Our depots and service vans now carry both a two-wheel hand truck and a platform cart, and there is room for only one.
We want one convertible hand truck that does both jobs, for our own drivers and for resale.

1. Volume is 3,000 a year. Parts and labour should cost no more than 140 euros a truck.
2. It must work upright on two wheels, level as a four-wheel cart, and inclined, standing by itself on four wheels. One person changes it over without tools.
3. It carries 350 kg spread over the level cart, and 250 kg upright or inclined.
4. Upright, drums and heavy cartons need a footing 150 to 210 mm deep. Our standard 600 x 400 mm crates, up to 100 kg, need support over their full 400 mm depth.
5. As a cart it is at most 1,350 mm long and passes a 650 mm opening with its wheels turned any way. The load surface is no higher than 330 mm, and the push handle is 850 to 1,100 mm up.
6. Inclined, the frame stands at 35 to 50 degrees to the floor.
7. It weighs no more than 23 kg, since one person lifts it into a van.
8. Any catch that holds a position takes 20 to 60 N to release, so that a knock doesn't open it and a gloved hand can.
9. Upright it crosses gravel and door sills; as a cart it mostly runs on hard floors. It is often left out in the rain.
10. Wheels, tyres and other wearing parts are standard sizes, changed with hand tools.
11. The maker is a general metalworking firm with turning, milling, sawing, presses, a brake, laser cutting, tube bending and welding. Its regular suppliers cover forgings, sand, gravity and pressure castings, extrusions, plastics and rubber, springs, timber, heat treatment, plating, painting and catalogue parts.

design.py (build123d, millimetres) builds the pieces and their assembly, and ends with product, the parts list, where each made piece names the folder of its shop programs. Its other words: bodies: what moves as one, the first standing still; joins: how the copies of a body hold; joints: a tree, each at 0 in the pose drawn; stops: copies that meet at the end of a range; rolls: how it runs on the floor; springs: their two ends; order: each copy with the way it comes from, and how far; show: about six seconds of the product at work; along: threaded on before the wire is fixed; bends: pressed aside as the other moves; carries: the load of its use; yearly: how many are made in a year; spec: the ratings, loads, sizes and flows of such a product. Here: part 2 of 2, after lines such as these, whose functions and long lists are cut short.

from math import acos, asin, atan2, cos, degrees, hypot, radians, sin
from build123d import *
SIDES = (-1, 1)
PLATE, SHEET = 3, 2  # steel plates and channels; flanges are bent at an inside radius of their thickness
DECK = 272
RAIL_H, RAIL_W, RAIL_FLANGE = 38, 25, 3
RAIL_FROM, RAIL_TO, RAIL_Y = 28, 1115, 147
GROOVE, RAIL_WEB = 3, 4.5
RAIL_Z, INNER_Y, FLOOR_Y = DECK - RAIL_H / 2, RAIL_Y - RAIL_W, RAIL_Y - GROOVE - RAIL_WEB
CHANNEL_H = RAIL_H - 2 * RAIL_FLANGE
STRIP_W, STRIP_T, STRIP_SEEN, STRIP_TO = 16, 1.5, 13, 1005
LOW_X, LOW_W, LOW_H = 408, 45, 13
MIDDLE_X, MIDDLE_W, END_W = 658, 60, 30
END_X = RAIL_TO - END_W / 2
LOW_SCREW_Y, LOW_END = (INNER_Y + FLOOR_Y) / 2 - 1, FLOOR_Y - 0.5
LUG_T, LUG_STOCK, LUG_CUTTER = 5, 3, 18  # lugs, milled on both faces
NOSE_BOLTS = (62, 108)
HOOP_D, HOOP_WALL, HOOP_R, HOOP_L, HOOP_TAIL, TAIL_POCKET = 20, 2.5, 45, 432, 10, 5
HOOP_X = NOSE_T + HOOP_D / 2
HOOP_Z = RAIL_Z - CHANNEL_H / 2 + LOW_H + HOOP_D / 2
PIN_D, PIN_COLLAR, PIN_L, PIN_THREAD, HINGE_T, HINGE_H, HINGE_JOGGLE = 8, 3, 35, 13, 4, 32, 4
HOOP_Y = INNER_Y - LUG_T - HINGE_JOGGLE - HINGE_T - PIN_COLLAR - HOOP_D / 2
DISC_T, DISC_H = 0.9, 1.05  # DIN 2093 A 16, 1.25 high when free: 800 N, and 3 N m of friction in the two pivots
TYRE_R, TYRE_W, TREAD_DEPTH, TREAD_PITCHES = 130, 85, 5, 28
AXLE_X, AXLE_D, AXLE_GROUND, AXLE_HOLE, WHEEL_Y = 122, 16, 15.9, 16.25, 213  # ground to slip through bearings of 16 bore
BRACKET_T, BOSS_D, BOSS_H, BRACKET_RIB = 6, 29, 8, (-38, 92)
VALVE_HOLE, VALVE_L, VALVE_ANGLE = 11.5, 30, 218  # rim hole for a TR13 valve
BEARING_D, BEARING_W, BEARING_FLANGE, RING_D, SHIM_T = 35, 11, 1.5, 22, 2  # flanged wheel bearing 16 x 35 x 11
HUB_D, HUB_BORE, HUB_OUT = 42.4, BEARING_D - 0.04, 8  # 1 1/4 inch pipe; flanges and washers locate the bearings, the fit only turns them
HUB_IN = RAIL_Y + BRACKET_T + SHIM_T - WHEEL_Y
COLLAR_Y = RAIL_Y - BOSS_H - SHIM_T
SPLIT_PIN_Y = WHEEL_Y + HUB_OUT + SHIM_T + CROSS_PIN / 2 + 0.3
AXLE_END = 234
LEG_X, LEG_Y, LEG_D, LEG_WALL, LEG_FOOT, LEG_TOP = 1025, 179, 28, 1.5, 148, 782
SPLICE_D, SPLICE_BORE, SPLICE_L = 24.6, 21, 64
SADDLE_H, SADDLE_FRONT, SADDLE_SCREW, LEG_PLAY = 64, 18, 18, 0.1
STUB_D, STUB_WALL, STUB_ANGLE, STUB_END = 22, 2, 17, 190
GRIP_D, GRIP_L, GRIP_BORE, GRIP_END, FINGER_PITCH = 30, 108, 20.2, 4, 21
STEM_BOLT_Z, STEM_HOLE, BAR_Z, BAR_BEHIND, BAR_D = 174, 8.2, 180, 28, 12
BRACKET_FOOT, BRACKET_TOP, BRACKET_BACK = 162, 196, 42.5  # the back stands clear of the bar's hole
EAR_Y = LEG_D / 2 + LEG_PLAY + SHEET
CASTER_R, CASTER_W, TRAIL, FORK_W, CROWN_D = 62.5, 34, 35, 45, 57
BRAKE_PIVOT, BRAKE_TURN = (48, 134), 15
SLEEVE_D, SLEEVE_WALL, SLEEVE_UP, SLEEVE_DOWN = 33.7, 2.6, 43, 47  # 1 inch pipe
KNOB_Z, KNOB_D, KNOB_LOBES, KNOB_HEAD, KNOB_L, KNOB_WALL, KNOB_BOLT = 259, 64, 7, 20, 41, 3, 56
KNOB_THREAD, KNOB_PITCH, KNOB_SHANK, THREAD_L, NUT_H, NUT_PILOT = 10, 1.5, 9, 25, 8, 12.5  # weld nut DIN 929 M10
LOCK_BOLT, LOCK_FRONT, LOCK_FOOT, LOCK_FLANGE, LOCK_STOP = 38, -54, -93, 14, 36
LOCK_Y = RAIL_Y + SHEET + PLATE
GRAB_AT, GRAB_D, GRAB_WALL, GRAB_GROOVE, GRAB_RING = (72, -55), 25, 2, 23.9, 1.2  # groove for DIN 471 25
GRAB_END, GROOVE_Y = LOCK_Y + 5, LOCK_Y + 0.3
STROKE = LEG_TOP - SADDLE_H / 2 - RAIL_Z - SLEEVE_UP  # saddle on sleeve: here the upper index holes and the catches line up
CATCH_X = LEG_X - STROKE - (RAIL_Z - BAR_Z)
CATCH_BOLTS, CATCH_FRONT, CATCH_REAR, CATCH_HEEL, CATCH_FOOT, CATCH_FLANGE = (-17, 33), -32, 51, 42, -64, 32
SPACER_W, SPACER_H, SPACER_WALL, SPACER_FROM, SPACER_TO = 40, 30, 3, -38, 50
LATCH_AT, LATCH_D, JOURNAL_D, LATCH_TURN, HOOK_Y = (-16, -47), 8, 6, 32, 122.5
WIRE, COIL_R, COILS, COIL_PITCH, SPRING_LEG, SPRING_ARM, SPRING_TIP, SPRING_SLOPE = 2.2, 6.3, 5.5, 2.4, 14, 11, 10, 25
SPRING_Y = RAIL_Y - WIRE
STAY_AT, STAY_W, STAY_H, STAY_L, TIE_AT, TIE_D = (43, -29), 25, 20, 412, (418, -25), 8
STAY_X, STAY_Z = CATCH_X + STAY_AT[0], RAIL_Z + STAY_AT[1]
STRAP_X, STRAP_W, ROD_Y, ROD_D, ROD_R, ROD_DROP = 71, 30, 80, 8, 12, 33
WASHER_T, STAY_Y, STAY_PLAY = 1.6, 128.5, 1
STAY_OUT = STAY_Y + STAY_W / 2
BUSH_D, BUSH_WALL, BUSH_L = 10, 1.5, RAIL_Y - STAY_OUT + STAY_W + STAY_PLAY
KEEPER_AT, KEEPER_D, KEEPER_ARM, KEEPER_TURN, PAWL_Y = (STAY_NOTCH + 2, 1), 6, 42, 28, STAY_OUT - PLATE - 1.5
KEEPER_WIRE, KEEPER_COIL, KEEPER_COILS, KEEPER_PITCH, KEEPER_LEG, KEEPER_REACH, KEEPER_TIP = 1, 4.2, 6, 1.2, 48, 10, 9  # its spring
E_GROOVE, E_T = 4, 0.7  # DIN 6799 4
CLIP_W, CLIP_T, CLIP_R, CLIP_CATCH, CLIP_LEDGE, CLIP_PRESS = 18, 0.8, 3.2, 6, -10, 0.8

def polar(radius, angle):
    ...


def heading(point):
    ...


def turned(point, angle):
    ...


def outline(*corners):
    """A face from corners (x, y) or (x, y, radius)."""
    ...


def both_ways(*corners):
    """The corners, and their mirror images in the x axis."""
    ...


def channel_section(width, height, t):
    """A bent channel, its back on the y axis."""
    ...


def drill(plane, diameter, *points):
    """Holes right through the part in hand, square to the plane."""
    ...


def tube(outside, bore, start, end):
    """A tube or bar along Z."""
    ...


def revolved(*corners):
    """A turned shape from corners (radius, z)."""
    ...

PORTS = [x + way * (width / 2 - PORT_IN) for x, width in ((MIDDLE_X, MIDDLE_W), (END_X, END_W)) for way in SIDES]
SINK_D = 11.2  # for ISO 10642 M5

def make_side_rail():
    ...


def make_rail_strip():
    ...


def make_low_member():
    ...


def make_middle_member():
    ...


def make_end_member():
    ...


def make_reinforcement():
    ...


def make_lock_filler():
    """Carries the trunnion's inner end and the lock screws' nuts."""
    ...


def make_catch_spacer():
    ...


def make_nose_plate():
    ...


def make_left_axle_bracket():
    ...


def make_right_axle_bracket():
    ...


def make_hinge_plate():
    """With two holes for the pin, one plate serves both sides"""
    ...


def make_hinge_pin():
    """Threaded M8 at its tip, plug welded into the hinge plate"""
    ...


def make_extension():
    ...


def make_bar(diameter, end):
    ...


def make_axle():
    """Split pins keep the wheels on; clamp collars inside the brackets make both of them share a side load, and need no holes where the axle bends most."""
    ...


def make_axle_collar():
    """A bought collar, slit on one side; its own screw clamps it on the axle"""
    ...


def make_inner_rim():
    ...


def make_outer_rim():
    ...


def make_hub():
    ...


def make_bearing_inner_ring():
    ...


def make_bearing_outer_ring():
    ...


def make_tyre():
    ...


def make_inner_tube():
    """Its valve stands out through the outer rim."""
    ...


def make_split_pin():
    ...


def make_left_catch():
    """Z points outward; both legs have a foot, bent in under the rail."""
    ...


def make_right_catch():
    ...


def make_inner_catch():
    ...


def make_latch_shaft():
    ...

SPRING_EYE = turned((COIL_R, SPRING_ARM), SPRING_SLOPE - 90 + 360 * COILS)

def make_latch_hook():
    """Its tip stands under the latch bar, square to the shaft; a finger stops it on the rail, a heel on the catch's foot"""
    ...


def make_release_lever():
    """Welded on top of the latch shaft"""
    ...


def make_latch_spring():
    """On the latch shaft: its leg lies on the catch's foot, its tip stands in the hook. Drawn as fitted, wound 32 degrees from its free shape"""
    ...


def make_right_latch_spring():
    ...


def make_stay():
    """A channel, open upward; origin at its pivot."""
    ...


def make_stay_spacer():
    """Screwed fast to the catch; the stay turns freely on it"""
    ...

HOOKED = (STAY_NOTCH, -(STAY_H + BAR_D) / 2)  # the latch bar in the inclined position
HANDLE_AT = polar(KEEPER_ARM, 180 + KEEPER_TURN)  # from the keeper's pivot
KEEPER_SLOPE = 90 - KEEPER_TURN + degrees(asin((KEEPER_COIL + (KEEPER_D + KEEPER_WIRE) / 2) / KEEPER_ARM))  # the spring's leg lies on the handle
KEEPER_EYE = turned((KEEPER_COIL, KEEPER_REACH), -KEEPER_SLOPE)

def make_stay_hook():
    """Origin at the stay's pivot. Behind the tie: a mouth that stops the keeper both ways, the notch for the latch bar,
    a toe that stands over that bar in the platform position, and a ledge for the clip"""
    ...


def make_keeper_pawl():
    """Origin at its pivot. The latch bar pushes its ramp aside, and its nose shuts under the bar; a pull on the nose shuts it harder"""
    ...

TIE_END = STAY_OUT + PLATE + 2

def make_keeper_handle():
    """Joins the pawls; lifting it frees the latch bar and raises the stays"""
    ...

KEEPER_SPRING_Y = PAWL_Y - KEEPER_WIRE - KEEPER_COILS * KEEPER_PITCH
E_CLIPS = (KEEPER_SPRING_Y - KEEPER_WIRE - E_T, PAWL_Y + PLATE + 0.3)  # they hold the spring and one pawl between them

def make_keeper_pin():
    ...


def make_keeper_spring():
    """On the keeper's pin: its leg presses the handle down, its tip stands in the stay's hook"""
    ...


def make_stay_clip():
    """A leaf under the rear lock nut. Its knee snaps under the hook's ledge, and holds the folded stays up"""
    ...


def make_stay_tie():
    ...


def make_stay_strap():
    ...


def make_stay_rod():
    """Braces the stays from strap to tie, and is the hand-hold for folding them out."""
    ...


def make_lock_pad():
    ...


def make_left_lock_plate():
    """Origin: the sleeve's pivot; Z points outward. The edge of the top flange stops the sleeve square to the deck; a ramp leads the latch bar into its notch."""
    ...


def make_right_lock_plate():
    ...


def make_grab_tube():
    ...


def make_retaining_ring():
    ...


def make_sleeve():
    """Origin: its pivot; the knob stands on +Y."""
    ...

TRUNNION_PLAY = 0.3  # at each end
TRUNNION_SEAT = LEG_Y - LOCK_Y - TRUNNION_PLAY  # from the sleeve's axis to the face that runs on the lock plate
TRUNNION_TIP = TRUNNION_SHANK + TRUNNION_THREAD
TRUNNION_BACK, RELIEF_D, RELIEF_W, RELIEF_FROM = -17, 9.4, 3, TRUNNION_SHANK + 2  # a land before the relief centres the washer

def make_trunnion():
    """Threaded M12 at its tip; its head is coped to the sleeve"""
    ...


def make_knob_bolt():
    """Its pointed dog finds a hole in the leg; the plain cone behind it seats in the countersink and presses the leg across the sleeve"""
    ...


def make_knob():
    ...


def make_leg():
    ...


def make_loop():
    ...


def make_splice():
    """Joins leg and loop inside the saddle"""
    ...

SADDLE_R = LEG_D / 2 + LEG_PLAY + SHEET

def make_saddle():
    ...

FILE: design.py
def make_grip_stub():
    """Along X, from the leg's axis; coped to the saddle."""
    with BuildPart() as stub:
        add(tube(STUB_D, STUB_D - 2 * STUB_WALL, 0, STUB_END), rotation=(0, 90, 0))
        drill(Plane.XY.rotated((0, STUB_ANGLE, 0)), 2 * SADDLE_R, (0, 0))
    return stub.part

def make_grip():
    """Along X, from its mouth; the finger ridges point down."""
    r, end = GRIP_D / 2, GRIP_L
    with BuildPart() as grip:
        with BuildSketch():
            add(outline((0, 0), (0, r + 0.5, 1), (4, r + 0.5, 1), (6, r - 0.5, 1), (end - 9, r - 0.5, 3), (end - 6, r + 1.5, 2), (end, r + 1.5, 3), (end, 0)))
        revolve(axis=Axis.X)
        with Locations(*[(x * FINGER_PITCH - 2, 0, -3.5) for x in range(1, 5)]):
            add(revolved(*both_ways((0, 7), (r - 5, 7), (r - 3.5, 4.5, 3))[:3], (r + 1, 0, 2.5), (r - 3.5, -4.5, 3), (r - 5, -7), (0, -7)), rotation=(0, 90, 0))
        with BuildSketch(Plane.YZ.offset(10)):  # flutes along its back
            with PolarLocations(r, 6, 15, 180):
                Circle(1)
        extrude(amount=end - 24, mode=Mode.SUBTRACT)
        add(tube(GRIP_BORE, 0, 0, GRIP_L - GRIP_END), rotation=(0, 90, 0), mode=Mode.SUBTRACT)
    return grip.part


def make_leg_bracket():
    """Origin on the leg's axis, at the stem bolt."""
    foot, top = BRACKET_FOOT - STEM_BOLT_Z, BRACKET_TOP - STEM_BOLT_Z
    with BuildPart() as bracket:
        with BuildSketch(Plane((BRACKET_BACK, 0, foot), (-1, 0, 0), (0, 0, 1))):
            add(channel_section(2 * EAR_Y, BRACKET_BACK + 12, SHEET))
        extrude(amount=top - foot)
        fillet(bracket.edges().filter_by(Axis.Y).group_by(Axis.X)[0].group_by(Axis.Z)[1], 20)
        fillet(bracket.edges().filter_by(Axis.Y).group_by(Axis.Z)[0].group_by(Axis.X)[0], 3)
        drill(Plane.XZ, STEM_HOLE, (0, 0))
        drill(Plane.XZ, BAR_D + 0.2, (BAR_BEHIND, BAR_Z - STEM_BOLT_Z))
    return bracket.part


def make_leg_seat():
    """Welded into the foot of the leg bracket; it bears on the leg, so that the bar can't turn the bracket"""
    with BuildPart() as seat:
        with BuildSketch():
            add(outline(*both_ways((LEG_D / 4, LEG_D / 2), (BRACKET_BACK - SHEET, LEG_D / 2, SHEET + 0.5))))
            Circle(LEG_D / 2, mode=Mode.SUBTRACT)
        extrude(amount=PLATE)
    return seat.part


BAR_END = LEG_Y + EAR_Y + 2


def make_latch_bar():
    return make_bar(BAR_D, BAR_END)


# ---------------------------------------------------------------- caster, a bought unit; origin on the floor under the stem

def make_caster_stem():
    with BuildPart() as stem:
        add(revolved((0, LEG_FOOT - 12), (8, LEG_FOOT - 12), (8, LEG_FOOT - 5), (CROWN_D / 2 - 1, LEG_FOOT - 5), (CROWN_D / 2 - 1, LEG_FOOT - 2, 1.5),
                     (LEG_D / 2 + 3, LEG_FOOT), (SPLICE_D / 2, LEG_FOOT), (SPLICE_D / 2, STEM_BOLT_Z + 24, 1), (0, STEM_BOLT_Z + 24)))
        drill(Plane.XZ, STEM_HOLE, (0, STEM_BOLT_Z))
    return stem.part


def make_caster_fork():
    top, under, half = LEG_FOOT - 5.1, 2 * CASTER_R + 4, FORK_W / 2
    with BuildPart() as fork:
        with BuildSketch(Plane.XZ):
            add(outline((-17, top - 3), (-17, under - 6, 4), (10, under - 16, 30), (TRAIL - 12, CASTER_R - 12, 11), (TRAIL + 12, CASTER_R - 12, 11),
                        (TRAIL + 12, under - 8, 6), (BRAKE_PIVOT[0] + 7, under, 4), (BRAKE_PIVOT[0] + 7, top - 3, 3)))
        extrude(amount=half, both=True)
        with Locations((TRAIL, 0, 0)):
            Box(2 * CASTER_R, FORK_W - 5, 2 * under, mode=Mode.SUBTRACT)
        with Locations((BRAKE_PIVOT[0] + 5, 0, under)):
            Box(32, FORK_W - 5, 40, mode=Mode.SUBTRACT)
        add(revolved((0, under), (CROWN_D / 2, under, 2), (CROWN_D / 2, top, 3), (8.1, top), (8.1, LEG_FOOT - 12.1), (0, LEG_FOOT - 12.1)))
        with Locations(across(TRAIL, 0, CASTER_R, -1)):
            add(tube(8, 0, -half, half + 8))
            for start, height in ((half, 6), (-half - 5, 5)):
                with Locations((0, 0, start)):
                    add(hexagon(13, height))
        with Locations(across(BRAKE_PIVOT[0], 0, BRAKE_PIVOT[1], -1)):
            add(tube(5, 0, -half - 1.5, half + 1.5))
    return fork.part


def make_caster_wheel():
    half = CASTER_W / 2
    return revolved(*both_ways((4.05, FORK_W / 2 - 2.7), (11, FORK_W / 2 - 2.7), (12, 5, 2), (34, 5, 2), (36, half - 1), (40, half - 1), (41, half), (CASTER_R, half, 10)))


def make_caster_pedal():
    """Origin at its pivot; pressed down, its shoe meets the tread."""
    shoe = turned(tuple(Vector(TRAIL, CASTER_R) + polar(CASTER_R + 4, 60) - BRAKE_PIVOT)[:2], BRAKE_TURN)
    with BuildPart() as pedal:
        with BuildSketch(Plane.XZ):
            add(outline((-5, 8, 3), (-5, -5, 3), (14, -3), (26, 3, 5), (44, 4.5, 20), (62, 1), (62.5, 3.5), (44, 7, 20), (20, 8, 10)))
            with Locations(shoe):
                Circle(4)
                Rectangle(4, 12, align=(Align.CENTER, Align.MIN))
            Circle(2.6, mode=Mode.SUBTRACT)
        extrude(amount=FORK_W / 2 - 2.8, both=True)
        fillet(pedal.edges().filter_by(lambda e: e.center().X > 62 and e.length < 3), 8)
        add(Pos(8, 0, 0) * revolved((0, 6), (4.5, 6), (4.5, 10.5, 2), (0, 10.5)))  # the shoe's rivet
    return pedal.part


# ---------------------------------------------------------------- fasteners

FLATS = {5: 8, 6: 10, 8: 13, 10: 17, 12: 18}


def hexagon(flats, height):
    with BuildPart() as part:
        with BuildSketch():
            RegularPolygon(flats / 2, 6, major_radius=False)
        extrude(amount=height)
    return part.part


def make_hex_bolt(d, length):
    with BuildPart() as bolt:
        add(hexagon(FLATS[d], 5.3))
        add(tube(d, 0, -length, 0))
    return bolt.part


def make_socket_screw(head, key, top):
    with BuildPart() as screw:
        add(revolved(*head))
        with Locations((0, 0, top - 2)):
            add(hexagon(key, 2), mode=Mode.SUBTRACT)
    return screw.part


def make_button_screw(length):
    return make_socket_screw([(0, -length), (3, -length), (3, 0), (5.25, 0), (5.25, 2, 2), (2.6, 3.3), (0, 3.3)], 4, 3.3)


def make_countersunk_screw():
    return make_socket_screw([(0, -20), (2.5, -20), (2.5, 2.5 - SINK_D / 2), (SINK_D / 2, 0), (0, 0)], 3, 0)


def make_nut(d, height, collar=0):
    with BuildPart() as nut:
        add(hexagon(FLATS[d], height))
        if collar:
            add(tube(0.9 * FLATS[d], 0, height, height + collar))
        drill(Plane.XY, d, (0, 0))
    return nut.part


def make_low_screw():
    """Holds the low member on the rail's lower flange"""
    return make_socket_screw([(0, -25), (2.5, -25), (2.5, 0), (4.75, 0), (4.75, 1.7, 1.7), (2.2, 2.75), (0, 2.75)], 3, 2.75)


def make_weld_nut():
    with BuildPart() as nut:
        add(make_nut(KNOB_THREAD, NUT_H))
        add(tube(NUT_PILOT - 0.1, KNOB_THREAD, -1.15, 0))
    return nut.part


def make_disc_spring():
    return revolved((4.1, 0), (8, DISC_H - DISC_T), (8, DISC_H), (4.1, DISC_T))


def make_e_clip():
    with BuildPart() as clip:
        with BuildSketch():
            Circle(4.5)
            Circle(E_GROOVE / 2, mode=Mode.SUBTRACT)
            Rectangle(E_GROOVE - 0.6, 5, align=(Align.CENTER, Align.MIN), mode=Mode.SUBTRACT)
        extrude(amount=E_T)
    return clip.part


def across(x, y, z, way):
    """A place whose own Z points across the truck, toward +Y (way 1) or -Y (way -1)."""
    return Location((x, y, z), (-90 * way, 0, 0))


def pair(x, y, z, way=1):
    """A place on each side, its own Z pointing outward (way 1) or inward (way -1)."""
    return [across(x, side * y, z, side * way) for side in SIDES]


def flat_pair(x, y, z, t):
    """A flat plate on each side, from y to y + t, both the same way up."""
    return [across(x, -y, z, -1), across(x, y + t, z, -1)]


def rail_pair(x, y):
    return [Location((x, -y, RAIL_Z)), Location((x, y, RAIL_Z), (180, 0, 0))]


def upright_pair(z, x=LEG_X, turn=(0, 0, 0)):
    return [Location((x, side * LEG_Y, z), turn) for side in SIDES]


def outward_pair(z):
    """A place on each leg's axis, its own Y pointing outward."""
    return [Location((LEG_X, side * LEG_Y, z), (0, 0, 90 - 90 * side)) for side in SIDES]


def copies(piece, *places):
    return [place * piece for group in places for place in group]


LATCH_X, LATCH_Z = CATCH_X + LATCH_AT[0], RAIL_Z + LATCH_AT[1]
KEEPER_X, KEEPER_Z = STAY_X + KEEPER_AT[0], STAY_Z + KEEPER_AT[1]
KNOB_Y = LEG_Y + LEG_D / 2 + KNOB_BOLT
SADDLE_SCREWS = (LEG_TOP - SADDLE_SCREW, LEG_TOP + SADDLE_SCREW)
INNER_CATCH_Y = FLOOR_Y - SPACER_W - PLATE

if __name__ == "__main__":
    wheels = [place * Rot(0, 0, VALVE_ANGLE) for place in pair(AXLE_X, WHEEL_Y, TYRE_R)]
    bearings = pair(AXLE_X, WHEEL_Y + HUB_IN, TYRE_R), pair(AXLE_X, WHEEL_Y + HUB_OUT, TYRE_R, -1)
    stubs = upright_pair(LEG_TOP - 3, turn=(0, -STUB_ANGLE, 0))
    nut6, nut8, washer8 = make_nut(6, 5.2, 1.8), make_nut(8, 6.8, 2.4), tube(16, 8.4, 0, WASHER_T)
    discs, stay_in = HOOP_Y - HOOP_D / 2 - WASHER_T, RAIL_Y - BUSH_L
    assembly = Compound(children=[
        *copies(make_side_rail(), rail_pair(0, RAIL_Y)),  # Side rail
        *copies(make_rail_strip(), rail_pair(0, RAIL_Y - GROOVE + STRIP_T / 2)),  # Rail strip
        across(LOW_X, 0, RAIL_Z - CHANNEL_H / 2 + LOW_H / 2, -1) * make_low_member(),  # Low member-1
        across(MIDDLE_X, 0, RAIL_Z, -1) * make_middle_member(),  # Middle member-1
        across(END_X, 0, RAIL_Z, -1) * make_end_member(),  # End member-1
        *copies(make_countersunk_screw(), *[pair(x, RAIL_Y - GROOVE, RAIL_Z) for x in PORTS]),  # Member screw
        *copies(make_low_screw(), [Location((LOW_X, side * LOW_SCREW_Y, DECK - RAIL_H), (180, 0, 0)) for side in SIDES]),  # Low screw
        *copies(make_nut(5, 4.7, 1.5), [Pos(LOW_X, side * LOW_SCREW_Y, HOOP_Z - HOOP_D / 2) for side in SIDES]),  # Low nut
        *copies(make_reinforcement(), rail_pair(0, FLOOR_Y)),  # Reinforcement

        *copies(make_lock_filler(), rail_pair(LEG_X, FLOOR_Y)),  # Lock filler
        *copies(make_catch_spacer(), rail_pair(CATCH_X, FLOOR_Y - SPACER_W / 2)),  # Catch spacer
        Pos(0, 0, DECK) * make_nose_plate(),  # Nose plate-1

        across(AXLE_X, -RAIL_Y, TYRE_R, -1) * make_left_axle_bracket(),  # Left axle bracket-1
        across(AXLE_X, RAIL_Y, TYRE_R, -1) * make_right_axle_bracket(),  # Right axle bracket-1
        *copies(make_hinge_plate(), rail_pair(0, INNER_Y - LUG_T)),  # Hinge plate
        *copies(make_hinge_pin(), pair(HOOP_X, HOOP_Y + HOOP_D / 2, HOOP_Z, -1)),  # Hinge pin
        Pos(HOOP_X, 0, HOOP_Z) * make_extension(),  # Extension-1
        *copies(washer8, pair(HOOP_X, discs, HOOP_Z)),  # Hinge washer
        *copies(make_disc_spring(), pair(HOOP_X, discs, HOOP_Z, -1), pair(HOOP_X, discs - 2 * DISC_H, HOOP_Z)),  # Hinge disc spring
        *copies(nut8, pair(HOOP_X, discs - 2 * DISC_H, HOOP_Z, -1)),  # Hinge nut
        *copies(make_hex_bolt(8, 55), *[pair(x, INNER_Y - LUG_T - HINGE_T, RAIL_Z, -1) for x in NOSE_BOLTS]),  # Nose bolt
        *copies(washer8, *[pair(x, RAIL_Y + BRACKET_T, RAIL_Z) for x in NOSE_BOLTS]),  # Nose washer
        *copies(nut8, *[pair(x, RAIL_Y + BRACKET_T + WASHER_T, RAIL_Z) for x in NOSE_BOLTS]),  # Nose nut
        across(AXLE_X, 0, TYRE_R, -1) * make_axle(),  # Axle-1
        *copies(tube(RING_D, AXLE_D + 0.1, 0, SHIM_T), pair(AXLE_X, RAIL_Y + BRACKET_T, TYRE_R), pair(AXLE_X, WHEEL_Y + HUB_OUT, TYRE_R), pair(AXLE_X, RAIL_Y - BOSS_H, TYRE_R, -1)),  # Axle washer
        *copies(make_axle_collar(), pair(AXLE_X, COLLAR_Y, TYRE_R, -1)),  # Axle collar
        *copies(make_split_pin(), [Location((AXLE_X, side * SPLIT_PIN_Y, TYRE_R), (0, 90, 0)) * Rot(0, 0, 90) for side in SIDES]),  # Split pin
        *copies(make_hub(), pair(AXLE_X, WHEEL_Y + (HUB_IN + HUB_OUT) / 2, TYRE_R)),  # Hub
        *copies(make_outer_rim(), wheels),  # Outer rim
        *copies(make_inner_rim(), [wheel * Rot(180, 0, 0) for wheel in wheels]),  # Inner rim
        *copies(make_bearing_inner_ring(), *bearings),  # Bearing inner ring
        *copies(make_bearing_outer_ring(), *bearings),  # Bearing outer ring
        *copies(make_inner_tube(), wheels),  # Inner tube
        *copies(make_tyre(), wheels),  # Tyre
        across(CATCH_X, -RAIL_Y, RAIL_Z, -1) * make_left_catch(),  # Left catch-1
        across(CATCH_X, RAIL_Y, RAIL_Z, -1) * make_right_catch(),  # Right catch-1
        *copies(make_inner_catch(), flat_pair(CATCH_X, INNER_CATCH_Y, RAIL_Z, PLATE)),  # Inner catch
        *copies(make_button_screw(65), *[pair(CATCH_X + x, RAIL_Y + PLATE, RAIL_Z) for x in CATCH_BOLTS]),  # Catch screw
        *copies(nut6, *[pair(CATCH_X + x, INNER_CATCH_Y, RAIL_Z, -1) for x in CATCH_BOLTS]),  # Catch nut
        across(LATCH_X, 0, LATCH_Z, -1) * make_latch_shaft(),  # Latch shaft-1
        *copies(make_latch_hook(), flat_pair(LATCH_X, HOOK_Y, LATCH_Z, PLATE)),  # Latch hook
        Pos(LATCH_X, 0, LATCH_Z + LATCH_D / 2) * make_release_lever(),  # Release lever-1
        across(LATCH_X, -SPRING_Y, LATCH_Z, 1) * Rot(0, 0, 90 - SPRING_SLOPE) * make_latch_spring(),  # Latch spring-1
        across(LATCH_X, SPRING_Y, LATCH_Z, 1) * Rot(0, 0, 90 - SPRING_SLOPE) * make_right_latch_spring(),  # Right latch spring-1
        *copies(make_stay(), [Pos(STAY_X, side * STAY_Y, STAY_Z) for side in SIDES]),  # Stay
        *copies(make_stay_spacer(), pair(STAY_X, stay_in, STAY_Z)),  # Stay spacer
        *copies(make_stay_hook(), flat_pair(STAY_X, STAY_OUT, STAY_Z, PLATE)),  # Stay hook
        across(STAY_X + TIE_AT[0], 0, STAY_Z + TIE_AT[1], -1) * make_stay_tie(),  # Stay tie-1
        Pos(STAY_X + STRAP_X, 0, STAY_Z - STAY_H / 2 - PLATE) * make_stay_strap(),  # Stay strap-1
        *copies(make_stay_rod(), [Pos(STAY_X + STRAP_X - STRAP_W / 4, side * ROD_Y, STAY_Z - (STAY_H - ROD_D) / 2) for side in SIDES]),  # Stay rod
        *copies(make_button_screw(45), pair(STAY_X, RAIL_Y + PLATE, STAY_Z)),  # Stay screw
        *copies(tube(18, 6.4, 0, WASHER_T), pair(STAY_X, stay_in, STAY_Z, -1)),  # Stay washer
        *copies(nut6, pair(STAY_X, stay_in - WASHER_T, STAY_Z, -1)),  # Stay nut
        *copies(make_keeper_pawl(), flat_pair(KEEPER_X, PAWL_Y, KEEPER_Z, PLATE)),  # Keeper pawl
        across(KEEPER_X + HANDLE_AT[0], 0, KEEPER_Z + HANDLE_AT[1], 1) * make_keeper_handle(),  # Keeper handle-1
        across(KEEPER_X, 0, KEEPER_Z, 1) * make_keeper_pin(),  # Keeper pin-1
        across(KEEPER_X, KEEPER_SPRING_Y, KEEPER_Z, 1) * Rot(0, 0, KEEPER_SLOPE) * make_keeper_spring(),  # Keeper spring-1
        *copies(make_e_clip(), [across(KEEPER_X, y, KEEPER_Z, 1) for y in E_CLIPS]),  # Keeper E-clip
        *copies(make_stay_clip(), [Location((LEG_X + LOCK_BOLT, side * INNER_Y, RAIL_Z), (0, 0, 90 + 90 * side)) for side in SIDES]),  # Stay clip
        *copies(make_lock_pad(), flat_pair(LEG_X, RAIL_Y, RAIL_Z, SHEET)),  # Lock pad
        across(LEG_X, -RAIL_Y - SHEET, RAIL_Z, -1) * make_left_lock_plate(),  # Left lock plate-1
        across(LEG_X, RAIL_Y + SHEET, RAIL_Z, -1) * make_right_lock_plate(),  # Right lock plate-1
        *copies(make_button_screw(40), *[pair(LEG_X + way * LOCK_BOLT, LOCK_Y, RAIL_Z) for way in SIDES]),  # Lock screw
        *copies(nut6, pair(LEG_X - LOCK_BOLT, INNER_Y, RAIL_Z, -1), pair(LEG_X + LOCK_BOLT, INNER_Y - CLIP_T, RAIL_Z, -1)),  # Lock nut
        across(LEG_X + GRAB_AT[0], 0, RAIL_Z + GRAB_AT[1], -1) * make_grab_tube(),  # Grab tube-1
        *copies(make_retaining_ring(), pair(LEG_X + GRAB_AT[0], GROOVE_Y, RAIL_Z + GRAB_AT[1])),  # Retaining ring
        *copies(make_sleeve(), outward_pair(RAIL_Z)),  # Sleeve
        *copies(make_trunnion(), pair(LEG_X, LEG_Y - TRUNNION_SEAT, RAIL_Z, -1)),  # Trunnion
        *copies(tube(24, 13, 0, 2.5), pair(LEG_X, INNER_Y - TRUNNION_PLAY, RAIL_Z, -1)),  # Trunnion washer
        *copies(make_nut(12, 10.8, 3.6), pair(LEG_X, INNER_Y - TRUNNION_PLAY - 2.5, RAIL_Z, -1)),  # Trunnion nut
        *copies(make_weld_nut(), pair(LEG_X, LEG_Y + SLEEVE_D / 2, KNOB_Z)),  # Weld nut
        *copies(make_knob_bolt(), pair(LEG_X, KNOB_Y, KNOB_Z)),  # Knob bolt
        *copies(make_knob(), pair(LEG_X, KNOB_Y, KNOB_Z)),  # Knob
        *copies(make_leg(), outward_pair(LEG_FOOT)),  # Leg
        *copies(make_splice(), upright_pair(LEG_TOP)),  # Splice
        Pos(LEG_X, 0, LEG_TOP) * make_loop(),  # Loop-1
        *copies(make_saddle(), upright_pair(LEG_TOP)),  # Saddle
        *copies(make_grip_stub(), stubs),  # Grip stub
        *copies(make_grip(), [stub * Pos(STUB_END + GRIP_END - GRIP_L, 0, 0) for stub in stubs]),  # Grip
        *copies(make_button_screw(40), *[pair(LEG_X, LEG_Y + SADDLE_R, z) for z in SADDLE_SCREWS]),  # Saddle screw
        *copies(nut6, *[pair(LEG_X, LEG_Y - SADDLE_R, z, -1) for z in SADDLE_SCREWS]),  # Saddle nut
        *copies(make_leg_bracket(), upright_pair(STEM_BOLT_Z)),  # Leg bracket
        *copies(make_leg_seat(), upright_pair(BRACKET_FOOT)),  # Leg seat
        across(LEG_X + BAR_BEHIND, 0, BAR_Z, -1) * make_latch_bar(),  # Latch bar-1
        *copies(washer8, pair(LEG_X, LEG_Y + EAR_Y, STEM_BOLT_Z)),  # Stem washer
        *copies(make_hex_bolt(8, 45), pair(LEG_X, LEG_Y - EAR_Y, STEM_BOLT_Z, -1)),  # Stem bolt
        *copies(nut8, pair(LEG_X, LEG_Y + EAR_Y + WASHER_T, STEM_BOLT_Z)),  # Stem nut
        *copies(make_caster_stem(), upright_pair(0)),  # Caster stem
        *copies(make_caster_fork(), upright_pair(0)),  # Caster fork
        *copies(make_caster_wheel(), upright_pair(CASTER_R, LEG_X + TRAIL, (90, 0, 0))),  # Caster wheel
        *copies(make_caster_pedal(), upright_pair(BRAKE_PIVOT[1], LEG_X + BRAKE_PIVOT[0])),  # Caster pedal
    ])

ZINC, ANODISED, CAST = "zinc steel", "aluminium", "#c4c5c8 paint"
STEEL, SOFT_STEEL, PROFILE, DIE_CAST = "mild steel S235", "steel DC01", "aluminium 6063-T6", "aluminium A380"
MADE = {
    ("aluminium 6061-T6", ANODISED): ["Side rail"],
    (PROFILE, ANODISED): ["Low member", "Middle member", "End member", "Reinforcement", "Lock filler", "Catch spacer"],
    ("aluminium 6061-T6", "#dcdcdc paint"): ["Extension"],
    ("aluminium A356", CAST): ["Nose plate"],  # A356-T6: it must be solution treated and aged
    (DIE_CAST, CAST): ["Left axle bracket", "Right axle bracket"],
    ("PVC", "#0a5fc8 plastic"): ["Rail strip"],
    ("PP", "black plastic"): ["Knob"],
    ("rubber EPDM", "black rubber"): ["Grip"],
    ("steel C45", ZINC): ["Axle"],
    ("stainless spring steel 301", "stainless steel"): ["Latch spring", "Right latch spring", "Keeper spring", "Stay clip"],
    ("cold-heading steel C10C", ZINC): ["Knob bolt"],
    ("structural steel S355", "chrome"): ["Leg", "Loop"],
    ("structural steel S355", ZINC): ["Latch bar", "Latch shaft", "Sleeve", "Trunnion", "Hinge pin", "Hinge plate"],
    (SOFT_STEEL, ZINC): ["Outer rim", "Inner rim", "Saddle", "Stay"],
    (STEEL, ZINC): ["Hub", "Left catch", "Right catch", "Inner catch", "Latch hook", "Release lever", "Stay hook", "Stay tie", "Stay strap", "Stay rod", "Stay spacer",
                    "Lock pad", "Left lock plate", "Right lock plate", "Grab tube", "Splice", "Grip stub", "Leg bracket", "Leg seat", "Keeper pawl", "Keeper handle", "Keeper pin"]}
STANDARD = {
    "ISO10642 M5x20": ["Member screw"], "ISO7380 M5x25": ["Low screw"], "ISO7040 M5": ["Low nut"], "ISO4017 M8x55": ["Nose bolt"], "ISO4017 M8x45": ["Stem bolt"],
    "ISO7380 M6x65": ["Catch screw"], "ISO7380 M6x45": ["Stay screw"], "ISO7380 M6x40": ["Lock screw", "Saddle screw"],
    "ISO7040 M6": ["Catch nut", "Stay nut", "Lock nut", "Saddle nut"], "ISO7040 M8": ["Hinge nut", "Nose nut", "Stem nut"], "ISO7040 M12": ["Trunnion nut"],
    "DIN6799 4": ["Keeper E-clip"], "ISO7089 M8": ["Hinge washer", "Stem washer", "Nose washer"], "ISO7089 M12": ["Trunnion washer"]}
CASTER = {"bought": "swivel stem caster 125 mm with brake, 150 kg", "finish": ZINC, "material": "steel"}
BEARING = {"bought": "flanged wheel bearing 16 x 35 x 11, shielded", "finish": "steel", "material": "steel"}
pieces = {name: {"folder": name.lower().replace(" ", "_"), "material": material, "finish": finish} for (material, finish), names in MADE.items() for name in names}
pieces |= {name: {"bought": size, "finish": ZINC} for size, names in STANDARD.items() for name in names}
pieces |= {
    "Stay washer": {"bought": "washer DIN 9021 6.4 x 18 x 1.6", "finish": ZINC, "material": "steel"},
    "Hinge disc spring": {"bought": "disc spring DIN 2093 A 16 x 8.2 x 0.9", "finish": "blackened steel", "material": "spring steel"},
    "Axle collar": {"bought": "one-piece clamp collar 16 x 34 x 13, with screw", "finish": ZINC, "material": "steel"},
    "Axle washer": {"bought": "support washer DIN 988 16 x 22 x 2", "finish": ZINC, "material": "steel"},
    "Split pin": {"bought": "split pin ISO 1234 4 x 25", "finish": ZINC, "material": "steel", "set": True},
    "Retaining ring": {"bought": "retaining ring DIN 471 25 x 1.2", "finish": "blackened steel", "material": "spring steel", "flexible": True},
    "Weld nut": {"bought": "plain weld nut DIN 929 M10", "finish": ZINC, "material": STEEL,  # plated with its sleeve
                 "threads": [{"male": False, "d": KNOB_THREAD, "pitch": KNOB_PITCH, "from": [0, 0, -1.15], "to": [0, 0, NUT_H]}]},
    "Tyre": {"bought": "tyre 4.10/3.50-4, block tread, 180 kg", "finish": "black rubber", "material": "rubber NR", "grams": 700},
    "Inner tube": {"bought": "inner tube 4.10/3.50-4 with TR13 valve", "finish": "black rubber", "material": "rubber", "flexible": True},
    "Bearing inner ring": BEARING, "Bearing outer ring": BEARING,
    "Caster stem": CASTER | {"grams": 150}, "Caster fork": CASTER | {"grams": 350}, "Caster pedal": CASTER | {"grams": 60},
    "Caster wheel": CASTER | {"finish": "black rubber", "material": "rubber", "grams": 350}}
pieces["Stay clip"]["flexible"] = True
pieces["Knob bolt"]["threads"] = [{"male": True, "d": KNOB_THREAD, "pitch": KNOB_PITCH, "from": [0, 0, -KNOB_BOLT], "to": [0, 0, THREAD_L - KNOB_BOLT]}]
pieces["Hinge pin"]["threads"] = [{"male": True, "d": 8, "pitch": 1.25, "from": [0, 0, PIN_L], "to": [0, 0, PIN_L - PIN_THREAD]}]
pieces["Trunnion"]["threads"] = [{"male": True, "d": 12, "pitch": 1.75, "from": [0, 0, TRUNNION_TIP], "to": [0, 0, RELIEF_FROM + RELIEF_W]}]


def named(names, *numbers):
    return [f"{name}-{n}" for name in names.split(", ") for n in numbers or (1, 2)]


def put(names, way=None, travel=0):
    return {"put": names.split(", ")} | ({"from": way, "travel": travel} if way else {})


def sideways(names, travel, way=1, count=2):
    """Each copy comes along its own side's outward (1) or inward (-1) direction."""
    return [{"put": [f"{name}-{n}" for n in range(k, count + 1, 2)], "from": [0, side * way, 0], "travel": travel} for name in names.split(", ") for k, side in enumerate(SIDES, 1)]


def group(name, *steps):
    return {"group": name, "steps": list(steps)}


UP, DOWN, FRONT, REAR, LEFT, RIGHT = [0, 0, 1], [0, 0, -1], [-1, 0, 0], [1, 0, 0], [0, -1, 0], [0, 1, 0]
ALONG_STUB = [cos(radians(STUB_ANGLE)), 0, sin(radians(STUB_ANGLE))]
FOOT_CORNER = (STAY_AT[0] - CATCH_HEEL, STAY_AT[1] - CATCH_FOOT - PLATE)
STAY_TURN = degrees(atan2(*FOOT_CORNER) + acos(STAY_H / 2 / hypot(*FOOT_CORNER)))
UPRIGHT, KNOB_FREE, KNOB_OFF = 91.4, 1260, 2700  # degrees: nose on the floor; dog clear of the leg; bolt out of its nut

def inclined_position():
    """Frame, legs and stays close a triangle, with all four wheels on the floor. The legs' length allows 31.5 degrees of tilt."""
    bar, pivot, notch = (BAR_BEHIND, BAR_Z - STROKE - RAIL_Z), (STAY_X - LEG_X, STAY_AT[1]), HOOKED
    leg, frame, stay = hypot(*bar), hypot(*pivot), hypot(*notch)
    swing = heading(bar) - heading(pivot) - degrees(acos((leg ** 2 + frame ** 2 - stay ** 2) / (2 * leg * frame)))
    hooked = Vector(turned(bar, -swing)) - pivot
    caster = Vector(turned((TRAIL, CASTER_R - STROKE - RAIL_Z), -swing)) + (LEG_X - AXLE_X, RAIL_Z - TYRE_R)
    return {"tilt": degrees(asin((CASTER_R - TYRE_R) / caster.length)) - heading(tuple(caster)), "swing": swing, "stays": heading(notch) - heading(tuple(hooked))}


INCLINED = inclined_position()

bodies = {
    "axle": ["Axle-1", *named("Axle collar")],
    "frame": named("Low member, Middle member, End member, Nose plate, Left axle bracket, Right axle bracket, Left catch, Right catch, Latch spring, Right latch spring, Left lock plate, Right lock plate", 1)
    + named("Side rail, Rail strip, Low screw, Low nut, Reinforcement, Lock filler, Catch spacer, Hinge plate, Hinge pin, Hinge washer, Hinge nut, Inner catch")
    + named("Stay screw, Stay spacer, Stay washer, Stay nut, Stay clip, Lock pad") + named("Member screw", *range(1, 9))
    + named("Nose bolt, Nose washer, Nose nut, Catch screw, Catch nut, Lock screw, Lock nut, Hinge disc spring", 1, 2, 3, 4),
    "extension": ["Extension-1"],
    "grab tube": ["Grab tube-1", *named("Retaining ring")],
    "sleeves": named("Sleeve, Trunnion, Trunnion washer, Trunnion nut, Weld nut"),
    "handle": named("Leg, Splice, Saddle, Grip stub, Grip, Leg bracket, Leg seat, Stem washer, Stem bolt, Stem nut, Caster stem") + named("Saddle screw, Saddle nut", 1, 2, 3, 4) + named("Loop, Latch bar", 1),
    "latch": named("Latch shaft, Release lever", 1) + named("Latch hook"),
    "stays": named("Stay, Stay hook, Stay rod, Keeper E-clip") + named("Stay tie, Stay strap, Keeper pin, Keeper spring", 1),
    "keeper": named("Keeper pawl") + named("Keeper handle", 1)}
joints = [
    {"name": "tilt", "type": "hinge", "on": "axle", "moves": "frame", "at": [AXLE_X, 0, TYRE_R], "axis": LEFT, "range": [0, UPRIGHT], "holds_by": "hand"},
    {"name": "extension", "type": "hinge", "on": "frame", "moves": "extension", "at": [HOOP_X, 0, HOOP_Z], "axis": RIGHT, "range": [0, 90], "holds_by": ["Hinge washer-1", "Extension-1"]},
    {"name": "latch", "type": "hinge", "on": "frame", "moves": "latch", "at": [LATCH_X, 0, LATCH_Z], "axis": LEFT, "range": [0, LATCH_TURN]},
    {"name": "grab tube", "type": "hinge", "on": "frame", "moves": "grab tube", "at": [LEG_X + GRAB_AT[0], 0, RAIL_Z + GRAB_AT[1]], "axis": RIGHT},
    {"name": "swing", "type": "hinge", "on": "frame", "moves": "sleeves", "at": [LEG_X, 0, RAIL_Z], "axis": RIGHT, "range": [0, 90],
     "after": {"tilt": 45, "left knob": KNOB_FREE, "right knob": KNOB_FREE, "slide": STROKE, "latch": LATCH_TURN}, "holds_by": ["Latch bar-1", "Left lock plate-1"]},
    # The knobs' dogs lock the slide at 0 and at STROKE; between these the hand carries it
    {"name": "slide", "type": "slide", "on": "sleeves", "moves": "handle", "at": [LEG_X, -LEG_Y, RAIL_Z], "axis": DOWN, "range": [0, STROKE],
     "after": {"tilt": 45, "left knob": KNOB_FREE, "right knob": KNOB_FREE}, "holds_by": ["Knob bolt-1", "Leg-1"]},
    # Unclipped, the stays fall onto the latch bar by their weight
    {"name": "stays", "type": "hinge", "on": "frame", "moves": "stays", "at": [STAY_X, 0, STAY_Z], "axis": RIGHT, "range": [0, STAY_TURN],
     "after": {"tilt": 45, "left knob": KNOB_FREE, "right knob": KNOB_FREE, "slide": STROKE}, "holds_by": ["Stay clip-1", "Stay hook-1"]},
    {"name": "keeper", "type": "hinge", "on": "stays", "moves": "keeper", "at": [KEEPER_X, 0, KEEPER_Z], "axis": RIGHT, "range": [0, KEEPER_TURN]}]
joins = [["Release lever-1", "Latch shaft-1", "weld"]]  # MIG throughout; the rim halves' seam runs round the groove in the well, flush with its floor
joins += [[clip, "Keeper pin-1", "snap"] for clip in named("Keeper E-clip")]
stops = [{"joint": "extension", "at": 0, "between": ["Extension-1", "Nose plate-1"]}, {"joint": "extension", "at": 90, "between": ["Extension-1", "Low member-1"]},
         {"joint": "latch", "at": 0, "between": ["Latch hook-1", "Side rail-1"]}, {"joint": "latch", "at": LATCH_TURN, "between": ["Latch hook-1", "Left catch-1"]},
         {"joint": "swing", "at": 0, "between": ["Sleeve-1", "Left lock plate-1"]}, {"joint": "swing", "at": 90, "between": ["Latch bar-1", "Left catch-1"]},
         {"joint": "slide", "at": 0, "between": ["Latch bar-1", "Left lock plate-1"]}, {"joint": "slide", "at": STROKE, "between": ["Saddle-1", "Sleeve-1"]},
         {"joint": "stays", "at": 0, "between": ["Stay-1", "Side rail-1"]}, {"joint": "stays", "at": STAY_TURN, "between": ["Stay-1", "Left catch-1"]},
         *[{"joint": "keeper", "at": end, "between": ["Keeper handle-1", "Stay hook-1"]} for end in (0, KEEPER_TURN)]]
groups = []
for n, side, hand in ((1, -1, "left"), (2, 1, "right")):
    out, inward = [0, side, 0], [0, -side, 0]
    bodies |= {f"{hand} wheel": named("Hub, Outer rim, Inner rim, Inner tube, Tyre", n) + named("Bearing outer ring", n, n + 2), f"{hand} knob": named("Knob, Knob bolt", n),
               f"{hand} fork": named("Caster fork", n), f"{hand} caster": named("Caster wheel", n), f"{hand} brake": named("Caster pedal", n)}
    joints += [
        {"name": f"{hand} wheel", "type": "hinge", "on": "axle", "moves": f"{hand} wheel", "at": [AXLE_X, side * WHEEL_Y, TYRE_R], "axis": RIGHT},
        {"name": f"{hand} knob", "type": "screw", "on": "sleeves", "moves": f"{hand} knob", "at": [LEG_X, side * KNOB_Y, KNOB_Z], "axis": out, "pitch": KNOB_PITCH,
         "range": [0, KNOB_OFF], "comes_out": True},
        {"name": f"{hand} swivel", "type": "hinge", "on": "handle", "moves": f"{hand} fork", "at": [LEG_X, side * LEG_Y, LEG_FOOT], "axis": UP},
        {"name": f"{hand} caster", "type": "hinge", "on": f"{hand} fork", "moves": f"{hand} caster", "at": [LEG_X + TRAIL, side * LEG_Y, CASTER_R], "axis": RIGHT},
        {"name": f"{hand} brake", "type": "hinge", "on": f"{hand} fork", "moves": f"{hand} brake", "at": [LEG_X + BRAKE_PIVOT[0], side * LEG_Y, BRAKE_PIVOT[1]], "axis": RIGHT,
         "range": [0, BRAKE_TURN], "holds_by": named("Caster pedal, Caster fork", n)}]
    joins += [named(welded, n) + ["weld"] for welded in ("Hinge pin, Hinge plate", "Outer rim, Inner rim", "Inner rim, Hub", "Outer rim, Hub", "Stay hook, Stay",
                                                          "Trunnion, Sleeve", "Weld nut, Sleeve", "Grip stub, Saddle", "Leg seat, Leg bracket")]
    joins += [[f"{name}-{n}", f"{rod}-1", "weld"] for name, rod in (("Latch hook", "Latch shaft"), ("Stay hook", "Stay tie"), ("Stay rod", "Stay tie"), ("Stay rod", "Stay strap"),
                                                                  ("Stay", "Stay strap"), ("Keeper pawl", "Keeper handle"), ("Leg bracket", "Latch bar"))]
    joins += [[ring, f"Hub-{n}", "press"] for ring in named("Bearing outer ring", n, n + 2)]
    joins += [named("Knob, Knob bolt", n) + ["overmould"], named("Grip, Grip stub", n) + ["press"], [f"Axle collar-{n}", "Axle-1", "press"], [f"Retaining ring-{n}", "Grab tube-1", "snap"]]
    joins += [named("Tyre, Outer rim", n) + ["press"]]  # the air presses the beads on both rim halves
    stops += [{"joint": f"{hand} knob", "at": 0, "between": named("Knob bolt, Leg", n)}]
    groups += [
        group(f"{hand} sleeve", put(f"Sleeve-{n}"), put(f"Trunnion-{n}", inward, 20), put(f"Weld nut-{n}", out, 20)),
        group(f"{hand} saddle", put(f"Saddle-{n}"), put(f"Grip stub-{n}", REAR, 20), put(f"Grip-{n}", ALONG_STUB, GRIP_L)),
        group(f"{hand} knob", put(f"Knob bolt-{n}"), put(f"Knob-{n}", out, 50)),
        group(f"{hand} hinge", put(f"Hinge plate-{n}"), put(f"Hinge pin-{n}", inward, 10)),
        group(f"{hand} wheel", put(f"Inner rim-{n}"), put(f"Outer rim-{n}", out, 20), put(f"Hub-{n}", inward, 20),
              put(f"Bearing inner ring-{n}, Bearing outer ring-{n}", inward, 20), put(f"Bearing inner ring-{n + 2}, Bearing outer ring-{n + 2}", out, 20),
              put(f"Inner tube-{n}", inward, 100), put(f"Tyre-{n}", inward, 100))]  # tube and tyre are levered over the rim together

# Each weldment is plated, and each hub bored, before bearings or grips go on
order = [
    *groups,
    group("latch", put("Latch shaft-1"), *sideways("Latch hook", 30), put("Release lever-1", UP, 20)),
    group("keeper", put("Keeper handle-1"), *sideways("Keeper pawl", 15)),
    group("stays", put("Stay tie-1"), *sideways("Stay hook", 15), put("Stay-1, Stay-2", UP, 30), put("Stay strap-1", DOWN, 20), put("Stay rod-1, Stay rod-2", UP, 40),
          {"put": ["@keeper"], "path": [[-12, 0, 0], [0, 0, 60]]}, {"put": ["Keeper spring-1"], "path": [[0, -15, 0], [0, 0, 40]]}, put("Keeper pin-1", RIGHT, 2 * TIE_END),
          put("Keeper E-clip-1, Keeper E-clip-2", UP, 20), *sideways("Stay spacer", 40)),
    group("bar", put("Latch bar-1"), *sideways("Leg bracket", 45), put("Leg seat-1, Leg seat-2", DOWN, 10)),
    group("legs", put("@bar"), put("Leg-1, Leg-2", UP, 60),
          *[put(", ".join(named("Caster stem, Caster fork, Caster wheel, Caster pedal", n)), DOWN, 60) for n in (1, 2)],
          *sideways("Stem bolt", 50, -1), *sideways("Stem washer, Stem nut", 20)),
    group("extension", put("Extension-1"), put("@left hinge", LEFT, 40), put("@right hinge", RIGHT, 40), *sideways("Hinge washer", 20, -1),
          *[put(disc, way, 20) for disc, way in zip(named("Hinge disc spring", 1, 2, 3, 4), 2 * (RIGHT, LEFT))], *sideways("Hinge nut", 20, -1)),
    put("Side rail-1"), put("Low member-1, Middle member-1, End member-1", RIGHT, 30), put("Side rail-2", RIGHT, 30),
    *sideways("Member screw", 30, count=8),  # with thread locker
    put("Low screw-1, Low screw-2", DOWN, 30),
    *[{"put": [nut], "path": [[0, 0, 10], [0, -side * 30, 0]]} for nut, side in zip(named("Low nut"), SIDES)], put("Rail strip-1, Rail strip-2", REAR, RAIL_TO),
    *sideways("Reinforcement, Lock filler, Catch spacer, Inner catch", 25, -1),
    {"put": ["@latch"], "path": [[-LATCH_AT[0], 0, 0], [0, 0, -60]]}, put("Latch spring-1", LEFT, 40), put("Right latch spring-1", RIGHT, 40), put("Left catch-1", LEFT, 40), put("Right catch-1", RIGHT, 40),
    *sideways("Catch screw", 70, count=4), *sideways("Catch nut", 15, -1, 4),
    {"put": ["@stays"], "path": [[15, 0, 0], [0, 0, -60]]}, put("Stay washer-1, Stay washer-2", DOWN, 60), put("Stay nut-1, Stay nut-2", DOWN, 60), *sideways("Stay screw", 50),
    *sideways("Lock pad", 10), put("Left lock plate-1", LEFT, 10), put("Right lock plate-1", RIGHT, 10), *sideways("Lock screw", 45, count=4),
    *sideways("Stay clip", 30, -1), *sideways("Lock nut", 15, -1, 4),
    put("Grab tube-1", LEFT, 2 * GRAB_END + 10), *sideways("Retaining ring", 10),
    put("@left sleeve", LEFT, 60), put("@right sleeve", RIGHT, 60), *sideways("Trunnion washer, Trunnion nut", 25, -1),
    put("@legs", DOWN, LEG_TOP - BRACKET_FOOT),
    put("Splice-1, Splice-2", UP, 40), put("Loop-1", UP, 40), put("@left saddle, @right saddle", REAR, 40), *sideways("Saddle screw", 45, count=4), *sideways("Saddle nut", 15, -1, 4),
    put("@left knob", LEFT, 20), put("@right knob", RIGHT, 20),
    put("Nose plate-1", FRONT, 100), {"put": ["@extension"], "path": [[100, 0, 0], [0, 0, 60]]}, put("Left axle bracket-1", LEFT, 100), put("Right axle bracket-1", RIGHT, 100),
    *sideways("Nose bolt", 55, -1, 4), *sideways("Nose washer, Nose nut", 16, count=4),
    put("Axle washer-5, Axle washer-6", REAR, 30), put("Axle collar-1, Axle collar-2", REAR, 30), put("Axle-1", LEFT, 2 * AXLE_END), *sideways("Axle washer", 80),
    put("@left wheel", LEFT, 100), put("@right wheel", RIGHT, 100), put("Axle washer-3", LEFT, 20), put("Axle washer-4", RIGHT, 20), put("Split pin-1, Split pin-2", REAR, 25)]

SPRING_FOOT, KEEPER_FOOT = turned((COIL_R, -SPRING_LEG), SPRING_SLOPE - 90), turned((KEEPER_COIL, -KEEPER_LEG), -KEEPER_SLOPE)
product = {
    "name": "Convertible aluminium hand truck", "yearly": 3000,
    "pieces": pieces, "bodies": bodies, "joins": joins, "joints": joints, "stops": stops, "order": order,
    "springs": [{"copy": "Latch spring-1", "from": ["frame", [LATCH_X + SPRING_FOOT[0], -SPRING_Y, LATCH_Z + SPRING_FOOT[1]]],
                 "to": ["latch", [LATCH_X + SPRING_EYE[0], -HOOK_Y, LATCH_Z + SPRING_EYE[1]]]},
                {"copy": "Right latch spring-1", "from": ["frame", [LATCH_X + SPRING_FOOT[0], SPRING_Y, LATCH_Z + SPRING_FOOT[1]]],
                 "to": ["latch", [LATCH_X + SPRING_EYE[0], HOOK_Y, LATCH_Z + SPRING_EYE[1]]]},
                {"copy": "Keeper spring-1", "from": ["keeper", [KEEPER_X + KEEPER_FOOT[0], KEEPER_SPRING_Y, KEEPER_Z + KEEPER_FOOT[1]]],
                 "to": ["stays", [KEEPER_X + KEEPER_EYE[0], STAY_OUT + PLATE, KEEPER_Z + KEEPER_EYE[1]]]}],
    "bends": [named("Stay clip, Stay hook", n) for n in (1, 2)],
    "rolls": {"along": FRONT, "wheels": [["left wheel", "Tyre-1"], ["right wheel", "Tyre-2"], ["left caster", "Caster wheel-1"], ["right caster", "Caster wheel-2"]]},
    "carries": [{"on": ["Side rail-1", "Side rail-2"], "newtons": 3430}],
    "show": [{"move": {"roll": 400}, "seconds": 0.8}, {"move": {"left knob": KNOB_FREE, "right knob": KNOB_FREE, "extension": 90}, "seconds": 0.7},
             {"move": {"slide": STROKE, "tilt": 45}, "seconds": 0.9}, {"move": {"swing": INCLINED["swing"], "left knob": 0, "right knob": 0, "keeper": KEEPER_TURN}, "seconds": 0.6},
             {"move": INCLINED, "seconds": 0.7}, {"move": {"keeper": 0}, "seconds": 0.4}, {"move": {"keeper": KEEPER_TURN}, "seconds": 0.3},
             {"move": {"tilt": 60, "stays": 0, "latch": LATCH_TURN}, "seconds": 0.7}, {"move": {"swing": 90, "tilt": UPRIGHT, "keeper": 0}, "seconds": 0.8}, {"move": {"latch": 0}, "seconds": 0.3}],
    # Upright, the nose plate carries 250 kg, or the extension 100 kg
    "spec": {"size": [1220, 515, 995], "grams": 20850,
             "loads": [{"on": "Nose plate-1", "newtons": 2450, "way": FRONT}, {"on": "Extension-1", "newtons": 980, "way": FRONT}]}}
